# Round two-wheel robot chassis for classrooms

**Who and why**
- A school-kit brand has it made under contract and sells it under its own name.
- Pupils from age 10 build it, then add their own controller, batteries and sensors.

**What it is**
- A small round chassis with two powered wheels and one passive support. It steers by the difference in wheel speeds.

**Volume and cost**
- 20,000 kits a year.
- At most 6 dollars each ex works, motors included.

**Size and mass**
- Within 120 x 120 mm and 70 mm high; at most 180 g without electronics.
- Turns on the spot inside a 160 mm circle.
- At least 12 mm clear under the chassis, except at its supports.

**Performance**
- Carries 0.2 kg.
- At least 0.5 m/s unloaded at 6 V; climbs 10 degrees loaded.
- 48:1 reduction and 0.08 N m stalled at each wheel, to match our lesson code.
- Controllers give 3 to 6 V and up to 2 A a channel.

**Abuse**
- A hand pressing on a board: 50 N, ahead of the wheels.
- Running into a wall: 23 N on whatever leads.

**Must fit**
- Common "TT" hobby gearmotor spares: 5.4 mm shaft with flats 3.7 mm apart; two M3 mounting screws 17.5 mm apart, 20.5 mm behind the shaft.
- A 9 g micro servo: body 22.8 x 11.8 mm, screws 28 mm apart.
- A 26 mm encoder disc on each drive, added later.
- M3 accessories; 2.54 mm pin headers.

**Use and service**
- Indoors, on hard floors, tables and printed mats up to 1 mm thick.
- No edges that cut fingers.
- Built with a cross screwdriver and a small spanner.
- A pupil can replace a complete drive.

## Design

## What the loads come to

Chassis and payload together weigh at most 0.38 kg, or 3.7 N. A 10 degree ramp asks for 3.7 x sin 10° = 0.6 N, or 0.3 N a wheel. The hard cases are the hand and the wall. They set the frame, the shafts and the third support.

## Where the axle goes

A drive that takes TT spares, with its motor lying fore and aft, reaches about 54 mm behind its shaft. With the axle under the middle of a 100 mm deck, the motor tails would stand some 16 mm beyond the edge. I put the axle 16 mm off centre, so the tails end about at the edge.

Motors laid parallel to the axle would avoid the right-angle gear. Each needs 37 mm with its shaft, so two take 74 mm of an 86 mm deck. The 12 mm left between them gives a servo 0.1 mm a side, even with its 11.8 mm side across. The motors therefore lie along the flanks.

The passive support is a ball 47 mm from the deck's centre, 63 mm from the axle, and it leads. Its rim is 70.6 mm from the middle of the axle, so the turning circle is 141 mm. Nothing supports the other end, so the load's centre must lie between axle and ball.

## Wheel size

At 200 rpm, 0.5 m/s needs a 48 mm wheel. That would put the axle at 24 mm and the lower screw heads only 9 mm from the floor. A 60 mm wheel gives 15 mm there and π x 0.06 x 200/60 = 0.63 m/s.

## Two flat decks, with the drives trapped between them

A single deck above the drives would need folded motor brackets and a long stalk for the ball. The wall's 23 N acts 4.6 mm above the floor. On an upper deck whose underside is at 41.5 mm the moment is 849 N mm; on a lower deck at 17 mm it is 285 N mm. The second deck also doubles the mounting area.

Both decks are the same stamping, 1.5 mm 5052-H32 aluminium, 100 mm across with flats 86 mm apart. The flats leave 3.5 mm to each tyre. Steel of that thickness would add about 89 g for the pair and break the mass limit. At 40,000 decks a year a die pays, and every extra hole is almost free: 24 accessory holes, slots, a servo window and crosses for the encoder discs. The accessory holes are 3.2 mm, as 3 mm would leave an M3 screw next to no play. Two of the slots are 9 mm long, which leaves 1.8 mm to the nearest hole; at 10 mm it would be only 1.4 mm. Tumbling takes off the burr, and red anodising finishes the sheet.

Each drive bolts to a flat stamped bracket with two tabs at either end. The tabs drop into deck slots, and shoulders hold the decks 23 mm apart, the length of the two brass standoffs. Four M3 screws then close the whole frame. The cost aim decides this: no bends, no threads in sheet, and one deck die.

For the 50 N hand, take the deck as a beam across the brackets, 45.2 mm apart: 50 x 45.2/4 = 565 N mm. The servo window, slots and centre hole leave about 12.9 mm of metal in the middle of that line, which gives 117 MPa against a yield of about 193. Slot ends raise this locally, so it goes on the test list.

## Reaching 48:1 on two axes

The motor is a bought 130-size brushed motor: 9,600 rpm at 6 V, 2.5 mN m and 0.42 A stalled. A pinion on its shaft drives a crown gear on a fixed 2 mm pin, and the train then steps between that pin and the axle, 11.75 mm apart. With the crown on the pin, the output can sit on the axle only after an even number of meshes. Two would need a last ratio of about 15, a wheel of some 85 mm. Three would need another pin. Four give 28/9 x 36/11 x 33/14 x 26/13 = 48.

At 90 % a mesh the motor must give 0.08/(48 x 0.66) = 2.5 mN m at stall. At 6 V/1,005 rad/s = 6 mN m an ampere, that takes 0.42 A. A winding of the same speed that stalls at 1.5 A would give about 9 mN m, or 0.28 N m at the wheel. The weaker one I chose loses more speed to friction. The last gear's teeth, 0.6 module and 2.4 mm wide, see 0.08/0.0078 = 10 N. I estimate 33 MPa with one tooth loaded at its tip, still to be tested.

Climbing takes 0.3 N x 0.03 m = 0.009 N m a wheel, against 0.02 running. Each tyre carries about 1 N, so it slips near 0.03 N m, well below stall.

## Shaft and bearings

The shaft has two moulded acetal ends keyed by a square steel pin, on which the first gear spins freely. The outer end takes the wheel; the inner one is free for an encoder disc. Both run in holes in the gearbox halves.

Under the hand, 34/63 of 50 N reaches the axle, 13.5 N a wheel. The wheel's middle is 7.7 mm from where the flats begin, so the shaft sees 104 N mm on about 11 mm³, or 9 MPa. Even all 50 N on one wheel would give 35 MPa, against acetal's yield of about 65.

## Make the drive or buy it

A complete catalogue drive would fit. But each drive uses nine moulds. At an assumed 4,000 dollars apiece over three years, that is 36,000/120,000 = 0.30 dollar a drive. Against a 6 dollar kit I mould it, form the square pin from wire, and buy the motor, round pin and screws.

Case and cover are ABS, parted at the seam. Their sides lie 0.25 mm from the decks, so their gates sit at the front. The gears are acetal, and all but the motor's pinion are gated on sunk surfaces so that no stub rubs. A soft TPU strap holds the motor in place without screws.

## Wheels and ball

The wheels are five-spoked ABS, pushed onto the flats and secured by a screw. Silicone tyres stretch over a bead on the rim.

The 9 mm acetal ball runs in a nylon cup, shut in by a snap-on nylon cap. The cup is moulded over a screw head and screws into a 6 mm brass post. A wall hit tries to tip the post about the edge of its chamfered end, 2.2 mm out: 285/2.2 = 130 N in the stud, which a tightened M3 nut holds: it is 26 MPa on 5 mm², and brass yields at 125 or more.

## Leads

Each motor has a red and a black lead, 1.1 mm thick, ending in a two-way 2.54 mm socket. They pass under the strap and are tucked between the decks.

## Building and repair

The gearbox is stacked into its case: pin, wheel shaft, crown, first gear, second gear, output gear. It is greased and closed with two screws, then motor and strap go on. The bracket follows, with two M3 x 25 screws and nuts. Standoffs and caster go on the lower deck, the drives drop into their slots, the upper deck closes the frame, and the wheels go on last. To replace a drive, undo the two top screws, lift the deck and pull the drive out.

## Check against the brief

- **Size:** met; 104.6 x 108.3 x 60 mm.
- **Mass:** met; 150 g.
- **Turning circle:** met; 141 mm.
- **Clearance:** met; 15 mm under the screw heads.
- **Payload:** met, if centred between axle and ball; its 2 N puts 5 MPa in the deck.
- **Speed:** to be tested; 0.63 m/s by calculation without friction, which may take no more than a fifth of it. If it takes more, the winding must be a faster one with the same stall torque.
- **Ramp:** met on torque; grip to be tested.
- **Ratio:** met; 48:1.
- **Stall torque, 0.08 N m:** to be tested; 2.5 mN m x 48 x 0.66 = 0.08 N m by calculation.
- **Supply:** met; 3 to 6 V, 0.42 A stalled.
- **50 N hand:** to be tested at the deck's slot ends; if they stay bent, those slots must be shorter.
- **23 N wall:** to be tested; the caster's rim leads the deck by 4.6 mm and takes the hit.
- **TT spares, servo and headers:** met in size; the shaft is 5.4 mm with flats 3.7 mm apart, the mounting holes are 17.5 mm apart and 20.5 mm behind it, the servo window is 23.4 x 12.2 mm with holes 28 mm apart, and the sockets have 2.54 mm pitch.
- **M3 accessories:** met, in 14 of each deck's 24 holes. The ten over the drives have no room for a nut, so the instructions must mark the others for accessories.
- **Encoder disc:** met; a 26 mm disc needs a 12.1 mm opening at the deck's inner face and has 18 mm.
- **Mats:** to be tested. The cap rides 2 mm above the floor, so anything thicker can stop the robot.
- **Edges:** to be tested by hand; the decks are tumbled.
- **Tools:** met, if the drives come built, as their gears are pressed and their leads soldered; all screws have a cross recess and all nuts are 5 mm across flats.
- **Drive replacement:** met; two screws free the drive, and a third its wheel.
- **Cost:** not costed; parts, assembly and packing must be priced against the 6 dollars before release. The shared deck, flat brackets and moulded drive serve it.

The main weakness is the missing slip clutch. Slipping tyres protect the gears, but a jammed wheel with a motor twice as strong as needed could bring the last two stages to about acetal's yield. One that stalls at 1.5 A, some 3.5 times as strong, would take them past it, so a spare motor must have the weak winding too. That limit on common spares is still open: the buyer must agree to it, or the drive needs a slip clutch.

design.py (build123d, millimetres) builds the pieces and their assembly, and ends with product, the parts list, where each made piece names the folder of its shop programs. Part 1 of 2:

FILE: design.py
"""Two-wheel round robot chassis: two decks, two 48:1 gearmotors, two wheels and a ball caster."""
from collections import namedtuple
from math import acos, asin, atan2, cos, pi, radians, sin, tan

from build123d import *


# Frame
SHEET = 1.5
DECK_D, DECK_W, DECK_GAP = 100, 86, 23  # the gap is the standoffs' length, and that between the brackets' shoulders
AXLE_X, AXLE_Z = 16, 30
LOWER_Z = AXLE_Z - DECK_GAP / 2 - SHEET
UPPER_Z = AXLE_Z + DECK_GAP / 2
STANDOFF_X, CASTER_X = 40, -47
M3, M3_PITCH, M3_HOLE = 3, 0.5, 3.2

# Deck pattern
CENTRE_HOLE, ACCESSORY_HOLE, PUNCH_R = 15, M3_HOLE, 0.3
HOLE_PAIRS = [(-33, 33), (-20, 8), (-20, 20), (-12.5, 33), (0, 15), (8.5, 8.5), (8.5, 23.5), (12.5, 33), (16.4, 5.6), (16.4, 26.5), (33, 33)]
SINGLE_HOLES = [(30.7, -23.3), (31.8, 25)]
WINDOW_X, WINDOW_Y, WINDOW_L, WINDOW_W = -31, 5.2, 12.2, 23.4  # takes a 9 g micro servo
SERVO_PITCH, SERVO_HOLE = 28, 2
SLOT_W = 3
SLOTS = [(-17, 0, 10), (-12.5, 10, 9), (-12.5, -10, 9), (23, 0, 20), (32.5, 10, 15), (32.5, -10, 15)]  # x, y, length
SIDE_SLOTS = [(26.6, 7.6, 3), (38.3, 12.4, 2.8)]  # y, length, width
CROSS_Y, CROSS_ARMS = 16, [(18, 4.4), (6.2, 14)]
ARC_R, ARC_W, ARC_FROM, ARC_TO = 46, 3.2, 9, 33.5

# Motor bracket
BRACKET_Y, BRACKET_W = 22.6, 14.8
TAB_W, TAB_PITCH, TAB_PLAY, TAB_LEAD = 4.9, 9.9, 0.2, 0.3

# Gearbox: the axle is its z axis, the seam lies on z = 0, the wheel at +z and the motor at -x
BOX_FRONT, BOX_REAR, BOX_W, BOX_R = 11.4, -26, 22.5, 5
OUTER_H, INNER_H, WALL, DRAFT, EDGE_R = 10.1, 8.7, 1.2, 0.6, 0.5
BOLT_X, BOLT_PITCH, BOLT_HOLE, BOLT_BOSS = -20.5, 17.5, 3.1, 5.2  # the TT gearmotor's standard mounting holes
CASE_SCREW_X, CASE_SCREW_Y, CASE_SCREW_BOSS = -23.3, 5.4, 4.2
CASE_SCREW_L, HEAD_SEAT_D, HEAD_SEAT_H = 14, 3.7, 1.6
TAPPER, TAPPER_PITCH, TAPPER_PILOT, TAPPER_HOLE, PILOT_DEPTH = 2, 0.6, 1.6, 2.2, 6.5  # screw sizes
PEG_D, PEG_H, PEG_POST, PEG_BOSS, PEG_HOLE_L = 1.6, 2, 2.2, 3.6, 5  # pegs on posts in the case, holes in bosses in the cover
FRONT_PEG, REAR_PEG = (8.9, 8.2), (-24.2, 9.3)
NECK_END, NECK_W, NECK_PLAY = -37.6, 22.3, 0.2
CRUSH_D, CRUSH, CRUSH_Y, CRUSH_ANGLE, CRUSH_LEAD = 1, 0.04, 4.5, 44, 1.5  # ribs in the neck that grip the motor's can
EAR_L, EAR_W, EAR_T, EAR_HOLE = 5, 5, 2.6, 2.8  # the spare mounting ear at the front
LOCATOR_D, LOCATOR_H = 4, 1.8
LUG_X, LUG_L, LUG_W, LUG_H, LUG_RAMP, LIP_L, LIP_T = -30.9, 1.6, 5.2, 2.3, 1.6, 1, 1.2  # the hooks for the strap
LEAD_IN = 0.3

# Gears: 28/9 x 36/11 x 33/14 x 26/13 = 48
Gear = namedtuple("Gear", "teeth module shift addendum dedendum")
MODULE, LAST_MODULE, PRESSURE, BACKLASH, ROOT_FILLET = 0.5, 0.6, 20, 0.05, 0.35  # the backlash comes off each gear; the fillet is in modules
MOTOR_PINION, CROWN_TEETH = Gear(9, MODULE, 0.4, 0.9, 1.25), 28
# The wheels' long teeth keep a contact ratio of 1.2 to 1.3 when the tooth forces take up all bearing play, 0.16 mm
CROWN_PINION, FIRST_WHEEL = Gear(11, MODULE, 0.4, 0.95, 1.35), Gear(36, MODULE, -0.4, 1.1, 1.2)
FIRST_PINION, SECOND_WHEEL = Gear(14, MODULE, 0.25, 1, 1.35), Gear(33, MODULE, -0.25, 1.1, 1.2)
SECOND_PINION, OUTPUT_WHEEL = Gear(13, LAST_MODULE, 0.25, 1, 1.3), Gear(26, LAST_MODULE, -0.15, 1.1, 1.2)
CROWN_RATIO, FIRST_RATIO = CROWN_TEETH / MOTOR_PINION.teeth, FIRST_WHEEL.teeth / CROWN_PINION.teeth
SECOND_RATIO, LAST_RATIO = SECOND_WHEEL.teeth / FIRST_PINION.teeth, OUTPUT_WHEEL.teeth / SECOND_PINION.teeth
RATIO = CROWN_RATIO * FIRST_RATIO * SECOND_RATIO * LAST_RATIO
PIN_X = -MODULE * (CROWN_PINION.teeth + FIRST_WHEEL.teeth) / 2
PIN_D, PIN_L, PIN_Z = 2, 18, -7.7  # an ISO 2338 dowel, pressed into both halves
CASE_PIN_BOSS, COVER_PIN_BOSS, BOSS_PLAY = 4.6, 3.8, 0.5  # the cover's boss reaches into the second gear
KEY, KEY_D, KEY_L = 2.5, 3.2, 19  # the square pin that keys both shaft ends together: flats, the circle of its corners, length
RUN, SLIP, PRESS = 0.1, 0.1, 0.03  # running fit, slip fit, press fit
FLOAT, FIRST_FLOAT, END_ROOM = 0.1, 0.15, 0.2  # end float at a thrust face, that at each end of the first gear, and the room beyond the gear pin
HUB_D, THRUST_D, GATE_SINK = 6.2, 4.6, 0.5  # a hub's thrust ring stands above the ledge that is gated, so that the stub touches nothing
DIMPLE_R, DIMPLE_D = 5.4, 2  # the output gear's gate is sunk in its web
# Levels of the gears along their pins, measured from the seam
CROWN_TOP, CROWN_BACK, CROWN_ROOT, CROWN_FOOT = 7.4, 4.3, 3.05, -1
CROWN_R, CROWN_INSIDE, CROWN_OUTSIDE = 8.2, 6.8, 8.1
COLLAR_Z, OUTPUT_FACE = 4.8, (-7.3, -4.9)
FIRST_TOP, FIRST_FACE, FIRST_FOOT = COLLAR_Z - FIRST_FLOAT, (-0.6, 1.4), OUTPUT_FACE[1] + FIRST_FLOAT
SECOND_TOP, SECOND_FACE, SECOND_SEAT, SECOND_FOOT = CROWN_FOOT - FLOAT, (-4.65, -3.15), -5.9, OUTPUT_FACE[0]
MOTOR_PINION_L, FIRST_LAND = 4.6, 7.5  # beyond its land, the first gear's bore has draft
SHAFT_D, SHAFT_FLATS, SHAFT_OUT, SHAFT_SEAT = 5.4, 3.7, 9, 6  # the TT gearmotor's standard shaft; the seat that a wheel grips has no draft
JOURNAL_D, JOURNAL_OUT, COLLAR_D = 5.5, 0.5, 7

# Motor, size 130: its front lies on z = 0, the flats face x, the tags +x
CAN_D, CAN_FLATS, CAN_L, CAN_WALL = 20.1, 15.1, 20.5, 0.6
NOSE_D, NOSE_H, ROTOR_SHAFT, ROTOR_OUT = 6.1, 1.6, 2, 9
CAP_L, CAP_R, CAP_WALL, CAP_FLOOR, CAP_SPIGOT, CAP_TAIL, OIL_WELL = 4.5, 1.4, 2.4, 1, 1.5, 0.8, 3.6
CAP_BOSS_D, CAP_BOSS_FLAT, CAP_BOSS_H = 10, 3.9, 2.2
MOTOR_L = CAN_L + CAP_L
GROOVE_W, GROOVE_DEPTH, TONGUE_W, TONGUE_L = 4.2, 1.6, 1.6, 2
ARMATURE_D, ARMATURE_Z, ARMATURE_L, COMMUTATOR_D = 12.8, -9.5, 8, 3.2
POLES, POLE_W, SHOE_T, POLE_GAP, YOKE_D, COIL_T, COIL_L = 3, 2, 1, 1.8, 4, 1.7, 2.6
MAGNET_L, MAGNET_W, AIR_GAP, BUSH_PLAY = 12, 11, 0.4, 0.04
KNURL_RIDGES, KNURL_L, KNURL_W, KNURL_H = 8, 3, 0.25, 0.04
TAG_Z, TAG_Y, TAG_W, TAG_T, TAG_HOLE = -22.4, 6.6, 2.2, 0.3, 1.2

# Strap
STRAP_T, STRAP_W, STRAP_RING, STRAP_KNEE = 0.8, 9, 17, -41.5  # at the knee it rides over the leads
EYE_L, EYE_BAR, EYE_W, EYE_PLAY, STRAP_STRETCH = 3.8, 1.9, 10.6, 0.2, 0.35  # each leg is moulded short by the stretch at the lug and again at the cap, 3 % in all

# Wheel and tyre: the middle plane is z = 0, the outside +z
TYRE_D, TYRE_W, TYRE_EDGE, TYRE_GRIP = 60, 7.6, 0.8, 0.6  # the bore is moulded 2.3 % under the rim
RIBS, RIB_H, RIB_W, RIB_L = 180, 0.4, 0.6, 6
RIM_D, RIM_BORE, RIM_W, RIM_STEP = 51.4, 48.6, 7.4, 0.2
BEAD_H, BEAD_W = 1.5, 2.4
SPOKES, SPOKE_T, SPOKE_ROOT, SPOKE_TIP, SPOKE_EDGE, SPOKE_BLEND = 5, 4, 5.8, 4.6, 0.5, 1.2
SPOKE_SLOT_FROM, SPOKE_SLOT_TO, SPOKE_SLOT_W = 11, 22.8, 2.2
WHEEL_HUB_D, HUB_HOLE, HUB_HOLE_R = 18.4, 2.6, 6.4
WHEEL_BOSS_D = 8.4
HUB_FLOOR, HUB_GRIP, WHEEL_SCREW_L = 1.2, 0.04, 7  # the socket is tighter than the shaft by the grip
WHEEL_ANGLE = 26

# Caster: the floor is z = 0
BALL_D, BALL_PLAY, BALL_CATCH = 9, 0.15, 0.4  # play and catch are a side
POST_L, POST_STUD, POST_THREAD, HEX_AF = 6, 6, 5, 4.6
CUP_D, CUP_TOP = 12.8, LOWER_Z - POST_L
CUP_FOOT, CUP_SKIN = 3.4, 0.6  # the skin lies over the moulded-in screw's head
FLARE_D, FLARE_EDGE, FLARE_TOP, FLARE_LAND = 15.2, (3, 4.6), 6.2, 0.4  # the rim round the ball is a cap of its own
FLARE_FOOT, FLARE_SOLE, MOUTH_LAND = 2, 11, 0.4
BARB, BARB_Z, BARB_LAND, BARB_RISE, CAP_PLAY = 0.25, 4.6, 0.2, 0.4, 0.05  # the bead on the cup, over which the cap snaps

# Fasteners, leads and sockets
HEAD_D, HEAD_H, DECK_SCREW_L, MOTOR_SCREW_L = 5, 2, 6, 25
CASTER_SCREW_L, WAFER_H = 5, 0.8
CASE_SCREW_HEAD, WHEEL_SCREW_HEAD, WHEEL_SCREW_COLLAR, TAPPER_POINT = (3.4, 1.4), (4, 1.8), 5.2, 1
NUT_AF, NUT_H, STANDOFF_THREAD = 5, 2.4, 7
LEAD_D, PLUG_PITCH, PLUG_L = 1.1, 2.54, 14  # the socket takes a 2.54 mm pin header
PLUG_CRIMP, PLUG_ENTRY, PLUG_LATCH, PLUG_LATCH_X = (4, 1.7, 1.7), (6, 0.9, 0.9), (2.4, 1.5, 0.8), 9
SOCKETS = [(19, 6), (21, -6)]  # tucked in on the lower deck, on leads long enough to reach a driver on the upper one

# The leads lie loose: places and headings along each, first round the right motor's strap (mirrored on the left), then across
LEAD_X = {"red": -23.2, "black": -24.8}
LEAD_LEAVES = {"red": (0.2, -1, 0), "black": (0.4, -0.7, 0.6)}
LEAD_LOOPS = {
    "red": [((-30, 18, 29), (0.4, -0.2, 1)), ((-26, 16.3, 34.5), (0.4, 0, 1)), ((-24, 20, 38.5), (0.2, 1, 0))],
    "black": [((-28.5, 22.5, 38.5), (1, 0.1, 0))],
}
LEAD_RUNS = {
    (1, "red"): [((-23.2, -19.5, 21.3), (0, 1, 0)), ((-28.2, -9, 24.5), (-0.5, 1, 0.3)), ((-30.7, 2, 27), (0.1, 1, 0.1)), ((-23, 9.5, 26), (1, 0.2, -0.3)), ((-4, 9.5, 19.8), (1, -0.1, 0))],
    (1, "black"): [((-24.8, -19.5, 21.3), (0, 1, 0)), ((-29.8, -9, 24.5), (-0.5, 1, 0.3)), ((-32.3, 2, 27), (0.1, 1, 0.1)), ((-23, 11.2, 26), (1, 0.2, -0.3)), ((-4, 11, 19.8), (1, -0.1, 0))],
    (2, "red"): [((-24.2, 19.5, 20.5), (-0.5, -1, 0)), ((-33.5, 5, 21), (0, -1, 0)), ((-23, -7, 19.8), (1, -0.4, 0)), ((-4, -11, 19.8), (1, 0, 0))],
    (2, "black"): [((-25.8, 19.5, 21.8), (-0.5, -1, 0.1)), ((-32, 5, 23.2), (0, -1, 0)), ((-22.5, -5.5, 20.5), (1, -0.4, -0.1)), ((-4, -9.5, 19.8), (1, 0, 0))],
}

BOX_Y = BRACKET_Y + SHEET / 2 + INNER_H
BRACKET_X = AXLE_X + BOLT_X
CUP_FOOT_R = CUP_D / 2 + (CUP_TOP - BARB_Z) * tan(radians(DRAFT))
WHEEL_BOSS_L = SHAFT_SEAT + HUB_FLOOR - SPOKE_T / 2
WHEEL_Z = OUTER_H + SHAFT_OUT + HUB_FLOOR - SPOKE_T / 2
UP = (Align.CENTER, Align.CENTER, Align.MIN)
DOWN = (Align.CENTER, Align.CENTER, Align.MAX)


def both_sides(*points):
    return [(x, side * y) for x, y in points for side in (1, -1)]


def polar(radius, angle):
    return radius * cos(angle), radius * sin(angle)


def turned(*points):
    """A solid of revolution about z, from its (r, z) corners."""
    with BuildPart() as body:
        with BuildSketch(Plane.XZ):
            Polygon(*points, align=None)
        revolve(axis=Axis.Z)
    return body.part


def boss(d, root, tip):
    """A drafted round boss, d across at its tip."""
    return turned((0, root), (d / 2 + abs(tip - root) * tan(radians(DRAFT)), root), (d / 2, tip), (0, tip))


def bore(d, mouth, floor, lead=LEAD_IN):
    """What a core pin takes away: a hole with a lead-in at its mouth."""
    way = 1 if floor > mouth else -1
    return turned((0, mouth), (d / 2 + lead, mouth), (d / 2, mouth + way * lead), (d / 2, floor), (0, floor))


def flatted(d, flats):
    """A circle with two flats that face x."""
    with BuildSketch() as outline:
        Circle(d / 2)
        Rectangle(flats, d + 1, mode=Mode.INTERSECT)
    return outline.sketch


# ---------------------------------------------------------------- frame

DECK_HOLES = [
    (0, 0, CENTRE_HOLE),
    *[(side * x, 0, M3_HOLE) for x in (STANDOFF_X, CASTER_X) for side in (1, -1)],
    *[(WINDOW_X, WINDOW_Y + side * SERVO_PITCH / 2, SERVO_HOLE) for side in (1, -1)],
    *[(x, y, ACCESSORY_HOLE) for x, y in both_sides(*HOLE_PAIRS) + SINGLE_HOLES],
]
DECK_RECTANGLES = [
    (WINDOW_X, WINDOW_Y, WINDOW_L, WINDOW_W),
    *[(0, side * y, length, width) for y, length, width in SIDE_SLOTS for side in (1, -1)],
]
TAB_SLOTS = both_sides((BRACKET_X - TAB_PITCH / 2, BRACKET_Y), (BRACKET_X + TAB_PITCH / 2, BRACKET_Y))
TAB_SLOT_L, TAB_SLOT_W = TAB_W + TAB_PLAY, SHEET + TAB_PLAY
ARC_STARTS = [ARC_FROM, 180 - ARC_TO, 180 + ARC_FROM, 360 - ARC_TO]


def make_deck():
    with BuildSketch() as cross:
        for length, width in CROSS_ARMS:
            Rectangle(length, width)
        fillet(cross.vertices(), PUNCH_R)
    with BuildPart() as deck:
        with BuildSketch():
            Circle(DECK_D / 2)
            Rectangle(DECK_D + 1, DECK_W, mode=Mode.INTERSECT)
            for x, y, d in DECK_HOLES:
                with Locations((x, y)):
                    Circle(d / 2, mode=Mode.SUBTRACT)
            for x, y, length in SLOTS:
                with Locations((x, y)):
                    SlotOverall(length, SLOT_W, mode=Mode.SUBTRACT)
            for x, y, length, width in DECK_RECTANGLES:
                with Locations((x, y)):
                    RectangleRounded(length, width, PUNCH_R, mode=Mode.SUBTRACT)
            with Locations(*TAB_SLOTS):
                RectangleRounded(TAB_SLOT_L, TAB_SLOT_W, TAB_PLAY, mode=Mode.SUBTRACT)
            with Locations(*both_sides((AXLE_X, CROSS_Y))):  # room for encoder discs on the inner shaft ends
                add(cross.sketch, mode=Mode.SUBTRACT)
            for start in ARC_STARTS:
                with BuildLine(mode=Mode.PRIVATE) as arc:
                    CenterArc((0, 0), ARC_R, start, ARC_TO - ARC_FROM)
                SlotArc(arc.edge(), ARC_W, mode=Mode.SUBTRACT)
        extrude(amount=SHEET)
    return deck.part


def bracket_corners():
    """The bracket's outline: a tab at each corner, with a lead-in, and a shoulder between each two."""
    end, notch = DECK_GAP / 2 + SHEET, (TAB_PITCH - TAB_W) / 2
    quarter = [(BRACKET_W / 2, end - TAB_LEAD), (BRACKET_W / 2 - TAB_LEAD, end), (notch + TAB_LEAD, end), (notch, end - TAB_LEAD), (notch, DECK_GAP / 2)]
    half = quarter + [(-x, y) for x, y in reversed(quarter)]
    return half + [(-x, -y) for x, y in half]


def make_motor_bracket():
    with BuildPart() as bracket:
        with BuildSketch():
            Polygon(*bracket_corners(), align=None)
            with Locations(*both_sides((0, BOLT_PITCH / 2))):
                Circle(BOLT_HOLE / 2, mode=Mode.SUBTRACT)
        extrude(amount=SHEET)
    return bracket.part


# ---------------------------------------------------------------- gearbox case

BOLTS = both_sides((BOLT_X, BOLT_PITCH / 2))
CASE_SCREWS = both_sides((CASE_SCREW_X, CASE_SCREW_Y))
PEGS = both_sides(FRONT_PEG, REAR_PEG)


def box_body(height, inset=0):
    """The drafted box of a case half, standing on the seam; with an inset, what lies that far inside it."""
    with BuildPart() as box:
        with BuildSketch() as plan:
            with Locations(((BOX_FRONT + BOX_REAR) / 2, 0)):
                Rectangle(BOX_FRONT - BOX_REAR - 2 * inset, BOX_W - 2 * inset)
            fillet(plan.vertices().group_by(Axis.X)[-1], BOX_R - inset)
        extrude(amount=height - inset, taper=DRAFT)
    return box.part


def neck_body(d, flats, start, end):
    """Half of a flat-sided barrel along x, standing on the seam."""
    with BuildPart() as neck:
        with BuildSketch(Plane.YZ.offset(start)):
            Circle(d / 2)
            Rectangle(d + 1, flats / 2, align=(Align.CENTER, Align.MIN), mode=Mode.INTERSECT)
        extrude(amount=end - start)
    return neck.part


def lug_window(top):
    """The opening under the lug's lip, through which the core forms the hook."""
    with BuildPart() as window:
        with Locations((LUG_X + LIP_L / 2, 0, 0)):
            Box(LIP_L, LUG_W, top, align=UP)
    return window.part


def crush_rib():
    """A round rib along the neck, with a lead-in at the neck's mouth."""
    r, start, end = CRUSH_D / 2, NECK_END + LEAD_IN, BOX_REAR + WALL / 2
    return turned((0, start), (r - LEAD_IN, start), (r, start + CRUSH_LEAD), (r, end), (0, end))


def case_half(height, corner_post):
    """What both halves share, drawn on +z: shell, neck, strap lug, bosses, journal and bolt holes."""
    lean, floor = tan(radians(DRAFT)), height - WALL
    seat = BOX_REAR + CAN_FLATS / 2 * lean
    with BuildPart() as half:
        add(box_body(height))
        fillet(half.edges().group_by(Axis.Z)[-1], EDGE_R)
        add(neck_body(NECK_W, 2 * INNER_H, NECK_END, BOX_REAR + WALL / 2))
        with BuildSketch(Plane.XZ):  # draft on the neck's end
            Polygon((NECK_END, 0), (NECK_END + height * lean, height), (NECK_END - 1, height), (NECK_END - 1, 0), align=None)
        extrude(amount=BOX_W, both=True, mode=Mode.SUBTRACT)
        with BuildPart(mode=Mode.SUBTRACT) as room:
            add(box_body(height, WALL))
            fillet(room.edges().group_by(Axis.Z)[-1], WALL / 3)
        for places, d in ((BOLTS, BOLT_BOSS), (CASE_SCREWS, CASE_SCREW_BOSS), (both_sides(FRONT_PEG), corner_post)):
            with BuildPart(mode=Mode.PRIVATE) as posts:
                with Locations(*places):
                    add(boss(d, floor + WALL / 2, 0))
            add(posts.part & box_body(height, WALL / 2))
        with BuildSketch(Plane.XY.offset(floor)):  # the corners behind the bosses are filled
            for side in (1, -1):
                inside, outside = side * CASE_SCREW_Y, side * (BOX_W - WALL) / 2
                Polygon((BOX_REAR + WALL / 2, inside), (CASE_SCREW_X, inside), (BOLT_X, side * BOLT_PITCH / 2), (BOLT_X, outside), (BOX_REAR + WALL / 2, outside), align=None)
        extrude(amount=floor, dir=(0, 0, -1))
        with BuildPart(mode=Mode.SUBTRACT):  # the motor's pocket
            add(neck_body(CAN_D + NECK_PLAY, CAN_FLATS + NECK_PLAY, NECK_END - 1, seat))
            with BuildSketch(Plane.XZ):
                Polygon((seat, 0), (seat + 1, 0), (seat + 1, height), (seat - height * lean, height), align=None)
            extrude(amount=BOX_W, both=True, mode=Mode.SUBTRACT)
        with Locations(Plane.YZ.offset(BOX_REAR)):
            Cylinder((NOSE_D + SLIP) / 2, 4 * WALL, mode=Mode.SUBTRACT)
        can_r, rib_r = CAN_D / 2, CRUSH_D / 2 - CRUSH
        ribs = [(CRUSH_Y, CAN_FLATS / 2 + rib_r), polar(can_r + rib_r, radians(CRUSH_ANGLE))]
        with Locations(Plane.YZ):
            with Locations(*[(side * y, z) for y, z in ribs for side in (1, -1)]):
                add(crush_rib())
        with BuildSketch(Plane.XZ) as lug:  # lug for the strap: ramp, post and lip
            top = INNER_H + LUG_H
            Polygon((LUG_X - LUG_L - LUG_RAMP, INNER_H), (LUG_X, INNER_H), (LUG_X, top - LIP_T), (LUG_X + LIP_L, top - LIP_T), (LUG_X + LIP_L, top), (LUG_X - LUG_L, top), align=None)
            fillet(lug.vertices().group_by(Axis.Y)[-1], EDGE_R)
        extrude(amount=LUG_W / 2, both=True)
        add(lug_window(INNER_H), mode=Mode.SUBTRACT)
        add(bore(JOURNAL_D + RUN, floor, height), mode=Mode.SUBTRACT)
        add(boss(JOURNAL_D + RUN, floor, height + JOURNAL_OUT), mode=Mode.SUBTRACT)  # the same draft as the journal's
        with Locations(*BOLTS):
            add(boss(BOLT_HOLE, 0, height), mode=Mode.SUBTRACT)
    return half.part


def make_gearbox_case():
    """The half on the wheel's side, into which the gears are stacked."""
    with BuildPart() as case:
        add(case_half(OUTER_H, PEG_POST))
        with BuildSketch():
            with Locations((BOX_FRONT + (EAR_L - WALL / 2) / 2, 0)):
                RectangleRounded(EAR_L + WALL / 2, EAR_W, EDGE_R)
        extrude(amount=EAR_T, taper=DRAFT)
        with Locations((BOX_FRONT + EAR_L / 2, 0)):
            Cylinder(EAR_HOLE / 2, EAR_T, align=UP, mode=Mode.SUBTRACT)
        with Locations((PIN_X, 0)):
            add(boss(LOCATOR_D, OUTER_H, OUTER_H + LOCATOR_H))
        fillet(case.edges().group_by(Axis.Z)[-1], EDGE_R)
        with Locations((PIN_X, 0)):
            add(boss(CASE_PIN_BOSS, OUTER_H - WALL, CROWN_TOP))
            add(bore(PIN_D - PRESS, CROWN_TOP, PIN_Z + PIN_L), mode=Mode.SUBTRACT)
        with Locations(*PEGS):
            add(turned((0, 0), (PEG_D / 2, 0), (PEG_D / 2, LEAD_IN - PEG_H), (PEG_D / 2 - LEAD_IN, -PEG_H), (0, -PEG_H)))
        with Locations(*CASE_SCREWS):
            add(boss(TAPPER_HOLE, 0, OUTER_H - HEAD_SEAT_H), mode=Mode.SUBTRACT)
            add(boss(HEAD_SEAT_D, OUTER_H, OUTER_H - HEAD_SEAT_H), mode=Mode.SUBTRACT)
    return case.part


def make_gearbox_cover():
    """The half on the bracket's side."""
    with BuildPart() as cover:
        add(case_half(INNER_H, PEG_BOSS))
        mirror(about=Plane.XY, mode=Mode.REPLACE)
        with Locations((PIN_X, 0)):
            add(boss(COVER_PIN_BOSS, WALL - INNER_H, SECOND_SEAT - FLOAT))
            add(bore(PIN_D - PRESS, SECOND_SEAT - FLOAT, PIN_Z - END_ROOM, LEAD_IN / 2), mode=Mode.SUBTRACT)
        with Locations(*PEGS):
            add(boss(PEG_D + SLIP / 2, 0, -PEG_HOLE_L), mode=Mode.SUBTRACT)
        with Locations(*CASE_SCREWS):
            add(bore(TAPPER_PILOT, 0, -PILOT_DEPTH), mode=Mode.SUBTRACT)
    return cover.part


# ---------------------------------------------------------------- gears

def radius_at(gear, height):
    """The radius that lies so many modules outside the gear's shifted pitch circle."""
    return gear.module * (gear.teeth / 2 + gear.shift + height)


def base_radius(gear):
    return gear.module * gear.teeth / 2 * cos(radians(PRESSURE))


def half_tooth(gear, radius):
    """Half the angle that an involute tooth fills at that radius."""
    angle, roll = radians(PRESSURE), acos(min(1, base_radius(gear) / radius))
    thickness = gear.module * (pi / 2 + 2 * gear.shift * tan(angle)) - BACKLASH
    return thickness / (gear.module * gear.teeth) + tan(angle) - angle - tan(roll) + roll


def gear_outline(gear):
    """A spur gear's section with rounded roots, and a tooth on +x."""
    root, tip, corner = radius_at(gear, -gear.dedendum), radius_at(gear, gear.addendum), ROOT_FILLET * gear.module
    undercut = base_radius(gear) > root + corner  # the flank runs on radially inside the base circle
    start = base_radius(gear) if undercut else root
    flank = [(r, half_tooth(gear, r)) for r in (start, (start + tip) / 2, tip)]
    step, foot, land = 2 * pi / gear.teeth, flank[0][1], flank[-1][1]
    with BuildSketch() as outline:
        with BuildLine():
            for middle in (k * step for k in range(gear.teeth)):
                for side in (-1, 1):
                    ThreePointArc(*[polar(r, middle + side * half) for r, half in flank])
                    if undercut:
                        Line(polar(root, middle + side * foot), polar(start, middle + side * foot))
                Line(polar(tip, middle - land), polar(tip, middle + land))
                Line(polar(root, middle + foot), polar(root, middle + step - foot))
        make_face()
        fillet([v for v in outline.vertices() if Vector(v).length < root + 0.01], corner)
    return outline.sketch


def spur(gear, low, high):
    with BuildPart() as teeth:
        with BuildSketch(Plane.XY.offset(low)):
            add(gear_outline(gear))
        extrude(amount=high - low)
    return teeth.part


def gear_hub(web, top):
    """A hub that stands on a gear's web, with its ledge and thrust ring."""
    with BuildPart() as hub:
        add(boss(HUB_D, web, top - GATE_SINK))
        add(boss(THRUST_D, top - GATE_SINK, top))
    return hub.part


def crown_tooth():
    """A face gear's tooth: at each radius it is the rack on which the motor's pinion rolls there."""
    tip = radius_at(MOTOR_PINION, -1)
    with BuildPart() as tooth:
        for radius in (CROWN_INSIDE, CROWN_OUTSIDE):
            rolling = radius / CROWN_RATIO
            slope = tan(acos(base_radius(MOTOR_PINION) / rolling))
            half = rolling * (pi / MOTOR_PINION.teeth - half_tooth(MOTOR_PINION, rolling)) - BACKLASH
            flank = [(half + (z - rolling) * slope, z) for z in (tip, CROWN_ROOT)]
            with BuildSketch(Plane.YZ.offset(radius)):
                Polygon(*flank, *[(-y, z) for y, z in reversed(flank)], align=None)
        loft(ruled=True)
    return tooth.part


def make_motor_pinion():
    with BuildPart() as pinion:
        add(spur(MOTOR_PINION, 0, MOTOR_PINION_L))
        nose = radius_at(MOTOR_PINION, MOTOR_PINION.addendum) - LEAD_IN  # the teeth's ends find their way into the crown
        Cone(nose + MOTOR_PINION_L, nose, MOTOR_PINION_L, align=UP, mode=Mode.INTERSECT)
        add(bore(ROTOR_SHAFT - PRESS, 0, MOTOR_PINION_L), mode=Mode.SUBTRACT)
    return pinion.part


def make_crown_gear():
    """Its teeth are at full depth when their thrust seats the long hub on the case's boss."""
    with BuildPart() as gear:
        add(turned((0, CROWN_ROOT), (CROWN_R, CROWN_ROOT), (CROWN_R, CROWN_BACK), (0, CROWN_BACK)))
        add(gear_hub(CROWN_BACK, CROWN_TOP))
        with PolarLocations(0, CROWN_TEETH):
            add(crown_tooth())
        add(spur(CROWN_PINION, CROWN_FOOT, CROWN_ROOT))
        add(bore(PIN_D + RUN, CROWN_TOP, CROWN_FOOT, LEAD_IN / 2), mode=Mode.SUBTRACT)
    return gear.part


def make_first_gear():
    with BuildPart() as gear:
        add(spur(FIRST_WHEEL, *FIRST_FACE))
        add(gear_hub(FIRST_FACE[1], FIRST_TOP))
        add(spur(FIRST_PINION, FIRST_FOOT, FIRST_FACE[0]))
        add(bore(KEY_D + RUN, FIRST_TOP, FIRST_FOOT, LEAD_IN / 2), mode=Mode.SUBTRACT)
        add(boss(KEY_D + RUN, FIRST_TOP, FIRST_FOOT + FIRST_LAND), mode=Mode.SUBTRACT)
    return gear.part


def make_second_gear():
    with BuildPart() as gear:
        add(spur(SECOND_WHEEL, *SECOND_FACE))
        add(gear_hub(SECOND_FACE[1], SECOND_TOP))
        add(spur(SECOND_PINION, SECOND_FOOT, SECOND_FACE[0]))
        add(bore(PIN_D + RUN, SECOND_TOP, SECOND_FOOT, LEAD_IN / 2), mode=Mode.SUBTRACT)
        add(boss(COVER_PIN_BOSS + BOSS_PLAY, SECOND_FOOT, SECOND_SEAT), mode=Mode.SUBTRACT)
    return gear.part


def shaft_stub(height, start):
    """Collar, journal and flatted end of a shaft that leaves a case half of that height, drawn on +z."""
    shoulder, end = height - WALL - FLOAT, height + SHAFT_OUT
    with BuildPart() as stub:
        with BuildSketch(Plane.XY.offset(end - SHAFT_SEAT)):
            add(flatted(SHAFT_D, SHAFT_FLATS))
        extrude(amount=SHAFT_SEAT)
        chamfer(stub.edges().group_by(Axis.Z)[-1], LEAD_IN)
        for z, more in ((height + JOURNAL_OUT, JOURNAL_D - SHAFT_D), (end - SHAFT_SEAT, 0)):
            with BuildSketch(Plane.XY.offset(z)):
                add(flatted(SHAFT_D + more, SHAFT_FLATS + more))
        loft(ruled=True)
        add(boss(JOURNAL_D, shoulder, height + JOURNAL_OUT))
        add(boss(COLLAR_D, start, shoulder))
        add(bore(TAPPER_PILOT, end, end - PILOT_DEPTH), mode=Mode.SUBTRACT)
    return stub.part


def key_section(play=0):
    """The square pin's section: a round with four flats."""
    with BuildSketch() as section:
        Circle((KEY_D + play) / 2)
        Rectangle(KEY + play, KEY + play, mode=Mode.INTERSECT)
    return section.sketch


def make_output_gear():
    """Pressed on the square pin, and carries the free inner shaft end. The pin bottoms in its socket, so a wheel's thrust passes the first gear by."""
    mouth = OUTPUT_FACE[1]
    with BuildPart() as gear:
        add(shaft_stub(INNER_H, -OUTPUT_FACE[0]))
        mirror(about=Plane.XY, mode=Mode.REPLACE)
        add(spur(OUTPUT_WHEEL, *OUTPUT_FACE))
        with BuildSketch(Plane.XY.offset(mouth)):
            add(key_section(-PRESS))
        extrude(amount=-KEY_L / 2 - mouth, mode=Mode.SUBTRACT)
        for z, play in ((mouth, LEAD_IN), (mouth - LEAD_IN, -PRESS)):
            with BuildSketch(Plane.XY.offset(z)):
                add(key_section(play))
        loft(ruled=True, mode=Mode.SUBTRACT)
        with Locations((DIMPLE_R, 0, mouth)):
            Cone((DIMPLE_D - GATE_SINK) / 2, DIMPLE_D / 2, GATE_SINK, align=DOWN, mode=Mode.SUBTRACT)
    return gear.part


def make_wheel_shaft():
    """Moulded over one end of the square pin."""
    with BuildPart() as shaft:
        add(shaft_stub(OUTER_H, COLLAR_Z))
        add(make_square_pin(), mode=Mode.SUBTRACT)
    return shaft.part


def make_square_pin():
    with BuildPart() as pin:
        Cylinder(KEY_D / 2, KEY_L)
        chamfer(pin.edges().filter_by(GeomType.CIRCLE), LEAD_IN)
        Box(KEY, KEY, KEY_L, mode=Mode.INTERSECT)
    return pin.part


def make_gear_pin():
    with BuildPart() as pin:
        Cylinder(PIN_D / 2, PIN_L, align=UP)
        chamfer(pin.edges().filter_by(GeomType.CIRCLE), PIN_D / 10)
    return pin.part


# ---------------------------------------------------------------- motor and strap

def can_body(inset, top, bottom):
    with BuildPart() as body:
        with BuildSketch(Plane.XY.offset(bottom)):
            add(flatted(CAN_D - 2 * inset, CAN_FLATS - 2 * inset))
        extrude(amount=top - bottom)
    return body.part


def cap_boss_outline(play=0):
    with BuildSketch() as outline:
        Circle(CAP_BOSS_D / 2 + play)
        with Locations((-CAP_BOSS_FLAT - play, 0)):
            Rectangle(CAP_BOSS_D, CAP_BOSS_D, align=(Align.MAX, Align.CENTER), mode=Mode.SUBTRACT)
    return outline.sketch


def make_motor_can():
    with BuildPart() as can:
        add(can_body(0, 0, -CAN_L))
        fillet(can.edges().group_by(Axis.Z)[-1], CAN_WALL * 1.5)
        add(can_body(CAN_WALL, -CAN_WALL, -CAN_L), mode=Mode.SUBTRACT)
        Cylinder(NOSE_D / 2, NOSE_H, align=UP)  # holds the front bush
        chamfer(can.edges().group_by(Axis.Z)[-1], LEAD_IN)
        Cylinder((ROTOR_SHAFT + BUSH_PLAY) / 2, 2 * NOSE_H, mode=Mode.SUBTRACT)
        with Locations((0, 0, -CAN_L)):  # two cuts top and bottom leave the tongues that are bent into the cap; drawn straight
            with GridLocations((GROOVE_W + TONGUE_W) / 2, 0, 2, 1):
                Box((GROOVE_W - TONGUE_W) / 2, CAN_D + 1, TONGUE_L, align=UP, mode=Mode.SUBTRACT)
    return can.part


def make_motor_magnet():
    with BuildPart() as magnet:
        with BuildSketch(Plane.XY.offset(ARMATURE_Z)):
            Circle(CAN_D / 2 - CAN_WALL)
            Circle(ARMATURE_D / 2 + AIR_GAP, mode=Mode.SUBTRACT)
            Rectangle(MAGNET_W, CAN_D, align=(Align.CENTER, Align.MIN), mode=Mode.INTERSECT)
        extrude(amount=MAGNET_L / 2, both=True)
    return magnet.part


def brush_outline():
    """A brush leaf that lies on the commutator, with its solder tag outside the cap's flat."""
    leaf, flat = COMMUTATOR_D / 2, CAN_FLATS / 2
    return [(-1, leaf), (flat + TAG_T, leaf), (flat + TAG_T, TAG_Y + TAG_HOLE), (flat, TAG_Y + TAG_HOLE), (flat, leaf + TAG_T), (-1, leaf + TAG_T)]


def make_motor_brush():
    with BuildPart() as brush:
        with BuildSketch():
            Polygon(*brush_outline(), align=None)
        extrude(amount=TAG_W / 2, both=True)
        with Locations(Plane.YZ.offset(CAN_FLATS / 2)):
            with Locations((TAG_Y, 0)):
                Cylinder(TAG_HOLE / 2, 2 * TAG_T, mode=Mode.SUBTRACT)
    return brush.part


def make_motor_cap():
    with BuildPart() as cap:
        add(can_body(0, -CAN_L, -MOTOR_L))
        fillet(cap.edges().group_by(Axis.Z)[0], CAP_R)
        add(can_body(CAN_WALL, CAP_SPIGOT - CAN_L, -CAN_L))
        add(can_body(CAP_WALL, CAP_SPIGOT - CAN_L, CAP_FLOOR - MOTOR_L), mode=Mode.SUBTRACT)
        with BuildSketch(Plane.XY.offset(-MOTOR_L)):
            add(cap_boss_outline())
        extrude(amount=-CAP_BOSS_H)
        fillet(cap.edges().group_by(Axis.Z)[0], EDGE_R)
        with Locations((0, 0, -MOTOR_L)):
            Cylinder((ROTOR_SHAFT + BUSH_PLAY) / 2, 4 * CAP_BOSS_H, mode=Mode.SUBTRACT)
        with Locations((0, 0, -MOTOR_L - CAP_BOSS_H)):
            Cylinder(OIL_WELL / 2, LEAD_IN, align=UP, mode=Mode.SUBTRACT)
        with Locations((0, CAN_D / 2, -CAN_L), (0, -CAN_D / 2, -CAN_L)):  # grooves for the can's tongues, with a rib in each
            with GridLocations((GROOVE_W + TONGUE_W) / 2, 0, 2, 1):
                Box((GROOVE_W - TONGUE_W) / 2, 2 * GROOVE_DEPTH, CAP_L, align=DOWN, mode=Mode.SUBTRACT)
            Box(TONGUE_W, GROOVE_DEPTH, CAP_L, align=DOWN, mode=Mode.SUBTRACT)
        with Locations((0, 0, TAG_Z), Location((0, 0, TAG_Z), (180, 0, 0))):
            add(make_motor_brush(), mode=Mode.SUBTRACT)
    return cap.part


def make_motor_rotor():
    """Shaft with a knurl for the pinion, three-pole stack and commutator."""
    tail = -MOTOR_L - CAP_BOSS_H - CAP_TAIL
    with BuildPart() as rotor:
        with Locations((0, 0, tail)):
            Cylinder(ROTOR_SHAFT / 2, ROTOR_OUT - tail, align=UP)
        chamfer(rotor.edges().filter_by(GeomType.CIRCLE), ROTOR_SHAFT / 10)
        with Locations((0, 0, ROTOR_OUT - MOTOR_PINION_L / 2)):
            with PolarLocations(ROTOR_SHAFT / 2, KNURL_RIDGES):
                Box(2 * KNURL_H, KNURL_W, KNURL_L)
        with BuildSketch(Plane.XY.offset(ARMATURE_Z)):
            Circle(ARMATURE_D / 2)
            Circle(ARMATURE_D / 2 - SHOE_T, mode=Mode.SUBTRACT)
            with PolarLocations(ARMATURE_D / 2, POLES, 180 / POLES):
                Rectangle(4 * SHOE_T, POLE_GAP, mode=Mode.SUBTRACT)
            with PolarLocations(0, POLES):
                Rectangle((ARMATURE_D - SHOE_T) / 2, POLE_W, align=(Align.MIN, Align.CENTER))
            Circle(YOKE_D / 2)
        extrude(amount=ARMATURE_L / 2, both=True)
        with Locations((0, 0, -CAN_WALL - FLOAT)):  # spacer and commutator limit the end float
            Cylinder(COMMUTATOR_D / 2, MOTOR_L - CAP_FLOOR - CAN_WALL - 2 * FLOAT, align=DOWN)
    return rotor.part


def make_motor_winding():
    """The coil on one pole."""
    with BuildPart() as coil:
        with BuildSketch(Plane.YZ.offset(YOKE_D / 2)):
            with Locations((0, ARMATURE_Z)):
                RectangleRounded(POLE_W + 2 * COIL_T, ARMATURE_L + 2 * COIL_T, COIL_T)
                Rectangle(POLE_W, ARMATURE_L, mode=Mode.SUBTRACT)
        extrude(amount=COIL_L)
    return coil.part


STRAP_BACK = BOX_REAR - MOTOR_L + STRAP_STRETCH
STRAP_END = LUG_X - STRAP_STRETCH + EYE_BAR


def strap_loop(outset=0):
    """The room inside the strap, wider than the strap: flat on the neck, taut to the motor cap, and close round its corners. With an outset, so much larger."""
    centre, knee = Vector(STRAP_BACK + CAP_R, CAN_FLATS / 2 - CAP_R), Vector(STRAP_KNEE, INNER_H)
    slope = atan2(knee.Y - centre.Y, knee.X - centre.X) - asin(CAP_R / (knee - centre).length)
    corner = centre.Y + (CAP_R + outset) * tan(pi / 4 - slope / 2)
    half = [(STRAP_BACK - outset, corner), (STRAP_KNEE - outset * tan(slope / 2), INNER_H + outset), (BOX_REAR, INNER_H + outset)]
    with BuildPart() as loop:
        with BuildSketch(Plane.XZ) as side:
            Polygon(*[(x, -z) for x, z in half], *reversed(half), align=None)
            fillet(side.vertices().group_by(Axis.X)[0], CAP_R + outset)
        extrude(amount=STRAP_RING, both=True)
    return loop.part


def strap_eye():
    with BuildSketch() as eye:
        with Locations((LUG_X - STRAP_STRETCH - EYE_L / 2, 0)):
            RectangleRounded(EYE_L, LUG_W + 2 * EYE_PLAY, LEAD_IN)
    return eye.sketch


def make_motor_strap():
    """A soft band: its ring sits on the motor's rear boss, its eyes are stretched over the lugs, and it pulls the motor onto its seat."""
    with BuildPart() as strap:
        with BuildSketch() as plan:
            edge = [(STRAP_BACK - STRAP_T, STRAP_W / 2), (NECK_END - 2, STRAP_W / 2), (NECK_END + 1, EYE_W / 2), (STRAP_END, EYE_W / 2)]
            Polygon(*[(x, -y) for x, y in edge], *reversed(edge), align=None)
            fillet(plan.vertices().group_by(Axis.X)[-1], EYE_BAR)
            add(strap_eye(), mode=Mode.SUBTRACT)
        extrude(amount=STRAP_RING, both=True)
        with BuildSketch(Plane.YZ.offset(STRAP_BACK - STRAP_T)):
            Circle(STRAP_RING / 2)
        extrude(amount=CAP_R + STRAP_T)
        add(strap_loop(STRAP_T), mode=Mode.INTERSECT)
        add(strap_loop(), mode=Mode.SUBTRACT)
        with BuildSketch(Plane((STRAP_BACK, 0, 0), (0, 0, -1), (1, 0, 0))):
            add(cap_boss_outline(SLIP))
        extrude(amount=STRAP_T, both=True, mode=Mode.SUBTRACT)
    return strap.part


# ---------------------------------------------------------------- wheel

def make_wheel():
    rim, inside, lean = RIM_D / 2, RIM_BORE / 2, RIM_W / 2 * tan(radians(1))
    with BuildPart() as wheel:
        with BuildSketch() as web:
            Circle(WHEEL_HUB_D / 2)
            with PolarLocations(0, SPOKES):
                Polygon((0, -SPOKE_ROOT / 2), (rim, -SPOKE_TIP / 2), (rim, SPOKE_TIP / 2), (0, SPOKE_ROOT / 2), align=None)
            fillet([v for v in web.vertices() if abs(Vector(v).length - WHEEL_HUB_D / 2) < 0.01], 2 * SPOKE_EDGE)
            Circle((rim + inside) / 2 + RIM_STEP, mode=Mode.INTERSECT)
            with PolarLocations((SPOKE_SLOT_FROM + SPOKE_SLOT_TO) / 2, SPOKES):
                RectangleRounded(SPOKE_SLOT_TO - SPOKE_SLOT_FROM, SPOKE_SLOT_W, SPOKE_SLOT_W / 3, mode=Mode.SUBTRACT)
        extrude(amount=SPOKE_T / 2, both=True, taper=1)
        fillet([e for k in (0, -1) for e in wheel.edges().group_by(Axis.Z)[k] if Vector(e.position_at(0.5).X, e.position_at(0.5).Y).length < inside], SPOKE_EDGE)
        band = inside + RIM_STEP + lean
        with BuildSketch(Plane.XY.rotated((0, 0, 180 / SPOKES))):  # the spokes blend into the rim
            Circle(rim - LEAD_IN)
            Circle(band, mode=Mode.SUBTRACT)
        extrude(amount=RIM_W / 2 - LEAD_IN, both=True)
        fillet([e for e in wheel.edges() if e.length < SPOKE_ROOT and all(abs(Vector(v.X, v.Y).length - band) < 0.01 for v in e.vertices())], SPOKE_BLEND)
        with BuildSketch(Plane.XZ) as section:  # rim, with the bead that keeps the tyre on
            half = [(rim + BEAD_H, 0), (rim + BEAD_H - lean, BEAD_W / 2), (rim, BEAD_W / 2), (rim - lean, RIM_W / 2), (inside, RIM_W / 2), (inside - lean, 0)]
            Polygon(*half, (inside - lean + RIM_STEP, 0), (inside + RIM_STEP, -RIM_W / 2), *[(r, -z) for r, z in reversed(half[1:4])], align=None)
            fillet([v for v in section.vertices() if abs(v.Y) > RIM_W / 2 - 0.01], LEAD_IN)
        revolve(axis=Axis.Z)
        add(boss(WHEEL_BOSS_D, 0, -WHEEL_BOSS_L))
        with BuildSketch(Plane.XY.offset(SPOKE_T / 2 - HUB_FLOOR)):  # a push fit on the TT gearmotor's standard shaft
            add(flatted(SHAFT_D - HUB_GRIP, SHAFT_FLATS - HUB_GRIP))
        extrude(amount=-TYRE_W, mode=Mode.SUBTRACT)
        chamfer(wheel.faces().sort_by(Axis.Z)[0].inner_wires()[0].edges(), LEAD_IN)
        Cylinder(TAPPER_HOLE / 2, TYRE_W, mode=Mode.SUBTRACT)
        with Locations(*both_sides((0, HUB_HOLE_R))):
            Cylinder(HUB_HOLE / 2, TYRE_W, mode=Mode.SUBTRACT)
    return wheel.part


def make_tyre():
    seat, crown = RIM_D / 2 - TYRE_GRIP, TYRE_D / 2 - RIB_H
    with BuildPart() as tyre:
        with BuildSketch(Plane.XZ) as section:
            half = [(crown, TYRE_W / 2), (RIM_D / 2, TYRE_W / 2), (seat, TYRE_W / 2 - TYRE_EDGE)]
            Polygon(*half, *[(r, -z) for r, z in reversed(half)], align=None)
            fillet(section.vertices().group_by(Axis.X)[-1], TYRE_EDGE)
            with Locations((seat, 0)):  # groove for the rim's bead
                Rectangle(2 * (BEAD_H + TYRE_GRIP), BEAD_W, mode=Mode.SUBTRACT)
        revolve(axis=Axis.Z)
        with PolarLocations(crown, RIBS):
            Box(2 * RIB_H, RIB_W, RIB_L)
    return tyre.part


# ---------------------------------------------------------------- caster

def caster_stud():
    """The caster screw, in its place in the cup."""
    with BuildPart() as stud:
        with Locations(Location((0, 0, CUP_TOP - CUP_SKIN), (180, 0, 0))):
            add(make_caster_screw())
    return stud.part


def bead_outline(play=0):
    """The (r, z) corners of the cup's bead, from the foot up: lead-in, land and catch."""
    wall, crest = CUP_FOOT_R + play, CUP_FOOT_R + BARB + play
    return [(wall - LEAD_IN / 2, CUP_FOOT), (crest, BARB_Z - BARB_LAND), (crest, BARB_Z), (wall, BARB_Z + BARB_RISE)]


def make_caster_cup():
    """The ball runs at the crown of a closed, smooth dome. The cup is moulded over its screw's head, and is screwed into the post by hand."""
    seat = BALL_D / 2 + BALL_PLAY
    with BuildPart() as cup:
        with BuildSketch(Plane.XZ) as section:
            Polygon((0, CUP_FOOT), *bead_outline(), (CUP_D / 2, CUP_TOP), (0, CUP_TOP), align=None)
            fillet(section.vertices().group_by(Axis.Y)[-1].sort_by(Axis.X)[-1], EDGE_R)
        revolve(axis=Axis.Z)
        with Locations((0, 0, BALL_D - seat)):
            Sphere(seat, mode=Mode.SUBTRACT)
        add(boss(2 * seat, CUP_FOOT, BALL_D - seat), mode=Mode.SUBTRACT)
        add(caster_stud(), mode=Mode.SUBTRACT)
    return cup.part

def make_caster_cap():
    """Snaps over the cup's bead and shuts the ball in; the ball never passes its mouth."""
    mouth, lip = BALL_D / 2 - BALL_CATCH, CUP_FOOT_R + CAP_PLAY
    with BuildPart() as cap:
        with BuildSketch(Plane.XZ) as section:
            Polygon((mouth, FLARE_FOOT), (FLARE_SOLE / 2, FLARE_FOOT), *[(FLARE_D / 2, z) for z in FLARE_EDGE], (lip + FLARE_LAND, FLARE_TOP), (lip, FLARE_TOP),
                    *reversed(bead_outline(CAP_PLAY)), (BALL_D / 2 + BALL_PLAY, CUP_FOOT), (mouth, FLARE_FOOT + MOUTH_LAND), align=None)
            fillet(section.vertices().group_by(Axis.X)[-1], EDGE_R)
        revolve(axis=Axis.Z)
    return cap.part


def make_caster_ball():
    with BuildPart() as ball:
        Sphere(BALL_D / 2)
    return ball.part


# ---------------------------------------------------------------- standard parts

def hexagon(across_flats, length):
    """A chamfered hexagon bar on z = 0; its flats face x."""
    corner, flat = across_flats / 2 / cos(pi / 6), across_flats / 2
    with BuildPart() as bar:
        with BuildSketch():
            RegularPolygon(flat, 6, major_radius=False, rotation=30)
        extrude(amount=length)
        add(turned((0, 0), (flat - 0.1, 0), (corner + 0.1, LEAD_IN), (corner + 0.1, length - LEAD_IN), (flat - 0.1, length), (0, length)), mode=Mode.INTERSECT)
    return bar.part


def make_standoff():
    with BuildPart() as standoff:
        add(hexagon(HEX_AF, DECK_GAP))
        add(bore(M3, 0, STANDOFF_THREAD), mode=Mode.SUBTRACT)
        add(bore(M3, DECK_GAP, DECK_GAP - STANDOFF_THREAD), mode=Mode.SUBTRACT)
    return standoff.part


def make_caster_post():
    with BuildPart() as post:
        add(hexagon(HEX_AF, POST_L))
        with Locations((0, 0, POST_L)):
            Cylinder(M3 / 2, POST_STUD, align=UP)
        chamfer(post.edges().group_by(Axis.Z)[-1], LEAD_IN)
        add(bore(M3, 0, POST_THREAD), mode=Mode.SUBTRACT)
    return post.part


def make_nut():
    with BuildPart() as nut:
        add(hexagon(NUT_AF, NUT_H))
        Cylinder(M3 / 2, NUT_H, align=UP, mode=Mode.SUBTRACT)
    return nut.part


def cross_screw(d, length, head_d, head_h, point=LEAD_IN, collar=0):
    """A pan head screw with a cross recess; the head bears on z = 0."""
    with BuildPart() as screw:
        Cylinder(head_d / 2, head_h, align=UP)
        fillet(screw.edges().group_by(Axis.Z)[-1], head_h * 0.6)
        if collar:
            Cylinder(collar / 2, head_h / 4, align=UP)
        add(turned((0, 0), (d / 2, 0), (d / 2, point - length), (d / 2 - min(point, d * 0.4), -length), (0, -length)))
        for across in (Plane.XZ, Plane.YZ):
            with BuildSketch(across):
                Polygon((-d * 0.55, head_h), (d * 0.55, head_h), (d * 0.15, head_h - d / 2), (-d * 0.15, head_h - d / 2), align=None)
            extrude(amount=d / 8, both=True, mode=Mode.SUBTRACT)
    return screw.part


def make_deck_screw():
    return cross_screw(M3, DECK_SCREW_L, HEAD_D, HEAD_H)


def make_motor_screw():
    return cross_screw(M3, MOTOR_SCREW_L, HEAD_D, HEAD_H)


def make_caster_screw():
    return cross_screw(M3, CASTER_SCREW_L, HEAD_D, WAFER_H)


def make_case_screw():
    return cross_screw(TAPPER, CASE_SCREW_L, *CASE_SCREW_HEAD, point=TAPPER_POINT)


def make_wheel_screw():
    return cross_screw(TAPPER, WHEEL_SCREW_L, *WHEEL_SCREW_HEAD, point=TAPPER_POINT, collar=WHEEL_SCREW_COLLAR)


def make_socket():
    """Two-way crimp housing, lying flat: the leads enter at x = 0, the header's pins at the far end."""
    with BuildPart() as socket:
        Box(PLUG_L, 2 * PLUG_PITCH, PLUG_PITCH, align=(Align.MIN, Align.CENTER, Align.MIN))
        for x, z, size in ((PLUG_CRIMP[0] / 2, PLUG_PITCH / 2, PLUG_CRIMP), (PLUG_L - PLUG_ENTRY[0] / 2, PLUG_PITCH / 2, PLUG_ENTRY), (PLUG_LATCH_X, PLUG_PITCH, PLUG_LATCH)):
            with Locations((x, PLUG_PITCH / 2, z), (x, -PLUG_PITCH / 2, z)):
                Box(*size, mode=Mode.SUBTRACT)
    return socket.part


if __name__ == "__main__":
    SIDES = {"left": -1, "right": 1}
    boxes = [Location((AXLE_X, side * BOX_Y, AXLE_Z), (-90 * side, 0, 0)) for side in SIDES.values()]
    motors = [box * Location((BOX_REAR, 0, 0), (0, 90, 0)) for box in boxes]
    angles = [-side * WHEEL_ANGLE for side in SIDES.values()]
    axles = [box * Rotation(0, 0, a) for box, a in zip(boxes, angles)]
    seconds = [box * Location((PIN_X, 0, 0), (0, 0, 180 - a * LAST_RATIO)) for box, a in zip(boxes, angles)]
    firsts = [box * Rotation(0, 0, a * LAST_RATIO * SECOND_RATIO) for box, a in zip(boxes, angles)]
    crowns = [box * Location((PIN_X, 0, 0), (0, 0, 180 - a * RATIO / CROWN_RATIO)) for box, a in zip(boxes, angles)]
    rotors = [motor * Rotation(0, 0, -a * RATIO) for motor, a in zip(motors, angles)]
    caster = Location((CASTER_X, 0, 0))
    plugs = [Location((x, y, LOWER_Z + SHEET)) for x, y in SOCKETS]

    deck, bracket, standoff, nut = make_deck(), make_motor_bracket(), make_standoff(), make_nut()
    case, cover, strap = make_gearbox_case(), make_gearbox_cover(), make_motor_strap()
    pinion, crown, first, second = make_motor_pinion(), make_crown_gear(), make_first_gear(), make_second_gear()
    output, shaft, square_pin, gear_pin = make_output_gear(), make_wheel_shaft(), make_square_pin(), make_gear_pin()
    can, magnet, cap, brush, rotor, winding = make_motor_can(), make_motor_magnet(), make_motor_cap(), make_motor_brush(), make_motor_rotor(), make_motor_winding()
    wheel, tyre, socket = make_wheel(), make_tyre(), make_socket()
    deck_screw, motor_screw, case_screw, wheel_screw = make_deck_screw(), make_motor_screw(), make_case_screw(), make_wheel_screw()

    assembly = Compound(children=[
        *[Location((0, 0, z)) * deck for z in (LOWER_Z, UPPER_Z)],  # Deck
        *[Location((x, 0, LOWER_Z + SHEET)) * standoff for x in (-STANDOFF_X, STANDOFF_X)],  # Standoff
        *[Location((x, 0, LOWER_Z), (180, 0, 0)) * deck_screw for x in (-STANDOFF_X, STANDOFF_X)],  # Deck screw
        *[Location((x, 0, UPPER_Z + SHEET)) * deck_screw for x in (-STANDOFF_X, STANDOFF_X)],  # Deck screw
        *[box * Location((BOLT_X, 0, -INNER_H - SHEET)) * bracket for box in boxes],  # Motor bracket
        *[box * Location((x, y, OUTER_H)) * motor_screw for box in boxes for x, y in BOLTS],  # Motor screw
        *[box * Location((x, y, -INNER_H - SHEET - NUT_H), (0, 0, 30)) * nut for box in boxes for x, y in BOLTS],  # Nut
        *[box * case for box in boxes],  # Gearbox case
        *[box * cover for box in boxes],  # Gearbox cover
        *[box * Location((x, y, OUTER_H - HEAD_SEAT_H)) * case_screw for box in boxes for x, y in CASE_SCREWS],  # Case screw
        *[box * Location((PIN_X, 0, PIN_Z)) * gear_pin for box in boxes],  # Gear pin
        *[place * crown for place in crowns],  # Crown gear
        *[place * first for place in firsts],  # First gear
        *[place * second for place in seconds],  # Second gear
        *[axle * output for axle in axles],  # Output gear
        *[axle * square_pin for axle in axles],  # Square pin
        *[axle * shaft for axle in axles],  # Wheel shaft
        *[motor * can for motor in motors],  # Motor can
        *[motor * Rotation(0, 0, turn) * magnet for motor in motors for turn in (0, 180)],  # Motor magnet
        *[motor * cap for motor in motors],  # Motor cap
        *[motor * Location((0, 0, TAG_Z), (turn, 0, 0)) * brush for motor in motors for turn in (0, 180)],  # Motor brush
        *[place * rotor for place in rotors],  # Motor rotor
        *[place * Rotation(0, 0, turn) * winding for place in rotors for turn in range(0, 360, 360 // POLES)],  # Motor winding
        *[place * Location((0, 0, ROTOR_OUT - MOTOR_PINION_L)) * pinion for place in rotors],  # Motor pinion
        *[box * strap for box in boxes],  # Motor strap
        *[place * socket for place in plugs],  # Socket
        *[axle * Location((0, 0, WHEEL_Z)) * wheel for axle in axles],  # Wheel
        *[box * Location((0, 0, WHEEL_Z)) * tyre for box in boxes],  # Tyre
        *[axle * Location((0, 0, WHEEL_Z + SPOKE_T / 2)) * wheel_screw for axle in axles],  # Wheel screw
        caster * Location((0, 0, CUP_TOP)) * make_caster_post(),  # Caster post-1
        caster * Location((0, 0, LOWER_Z + SHEET)) * nut,  # Nut-5
        caster * make_caster_cup(),  # Caster cup-1
        caster * make_caster_cap(),  # Caster cap-1
        caster * Location((0, 0, CUP_TOP - CUP_SKIN), (180, 0, 0)) * make_caster_screw(),  # Caster screw-1
        caster * Location((0, 0, BALL_D / 2)) * make_caster_ball(),  # Caster ball-1
    ])

    def lead(n, side, colour):
        """From its solder tag in a loop over the strap's edge, down behind the strap, and on between the decks to its socket."""
        pole, flat, x = -1 if colour == "red" else 1, BOX_Y - CAN_FLATS / 2, LEAD_X[colour]
        behind, plug = (flat + BOX_Y - INNER_H) / 2, plugs[n - 1]
        loop = [((AXLE_X + BOX_REAR + TAG_Z, flat - TAG_T, AXLE_Z + pole * TAG_Y), LEAD_LEAVES[colour]), *LEAD_LOOPS[colour],
                *[((x, behind, AXLE_Z + edge * STRAP_W / 2), (0, 0, -1)) for edge in (1, -1)]]
        way = [((x, side * y, z), (u, side * v, w)) for (x, y, z), (u, v, w) in loop] + LEAD_RUNS[n, colour]
        way += [((plug * Location((depth, pole * PLUG_PITCH / 2, PLUG_PITCH / 2))).position, plug.x_axis.direction) for depth in (-LEAD_D, PLUG_CRIMP[0] - LEAD_IN)]
        return {"d": LEAD_D, "finish": f"{colour} plastic", "through": [["frame", list(at), list(toward)] for at, toward in way]}

    def thread(male, start, end, d=M3, pitch=M3_PITCH):
        return {"male": male, "d": d, "pitch": pitch, "from": [0, 0, start], "to": [0, 0, end]}

    def screw(name, length, **size):
        return {"bought": name, "material": "steel", "finish": "nickel", "threads": [thread(True, 0, -length, **size)]}

    def moulded(folder, material, finish):
        return {"folder": folder, "material": material, "finish": finish}
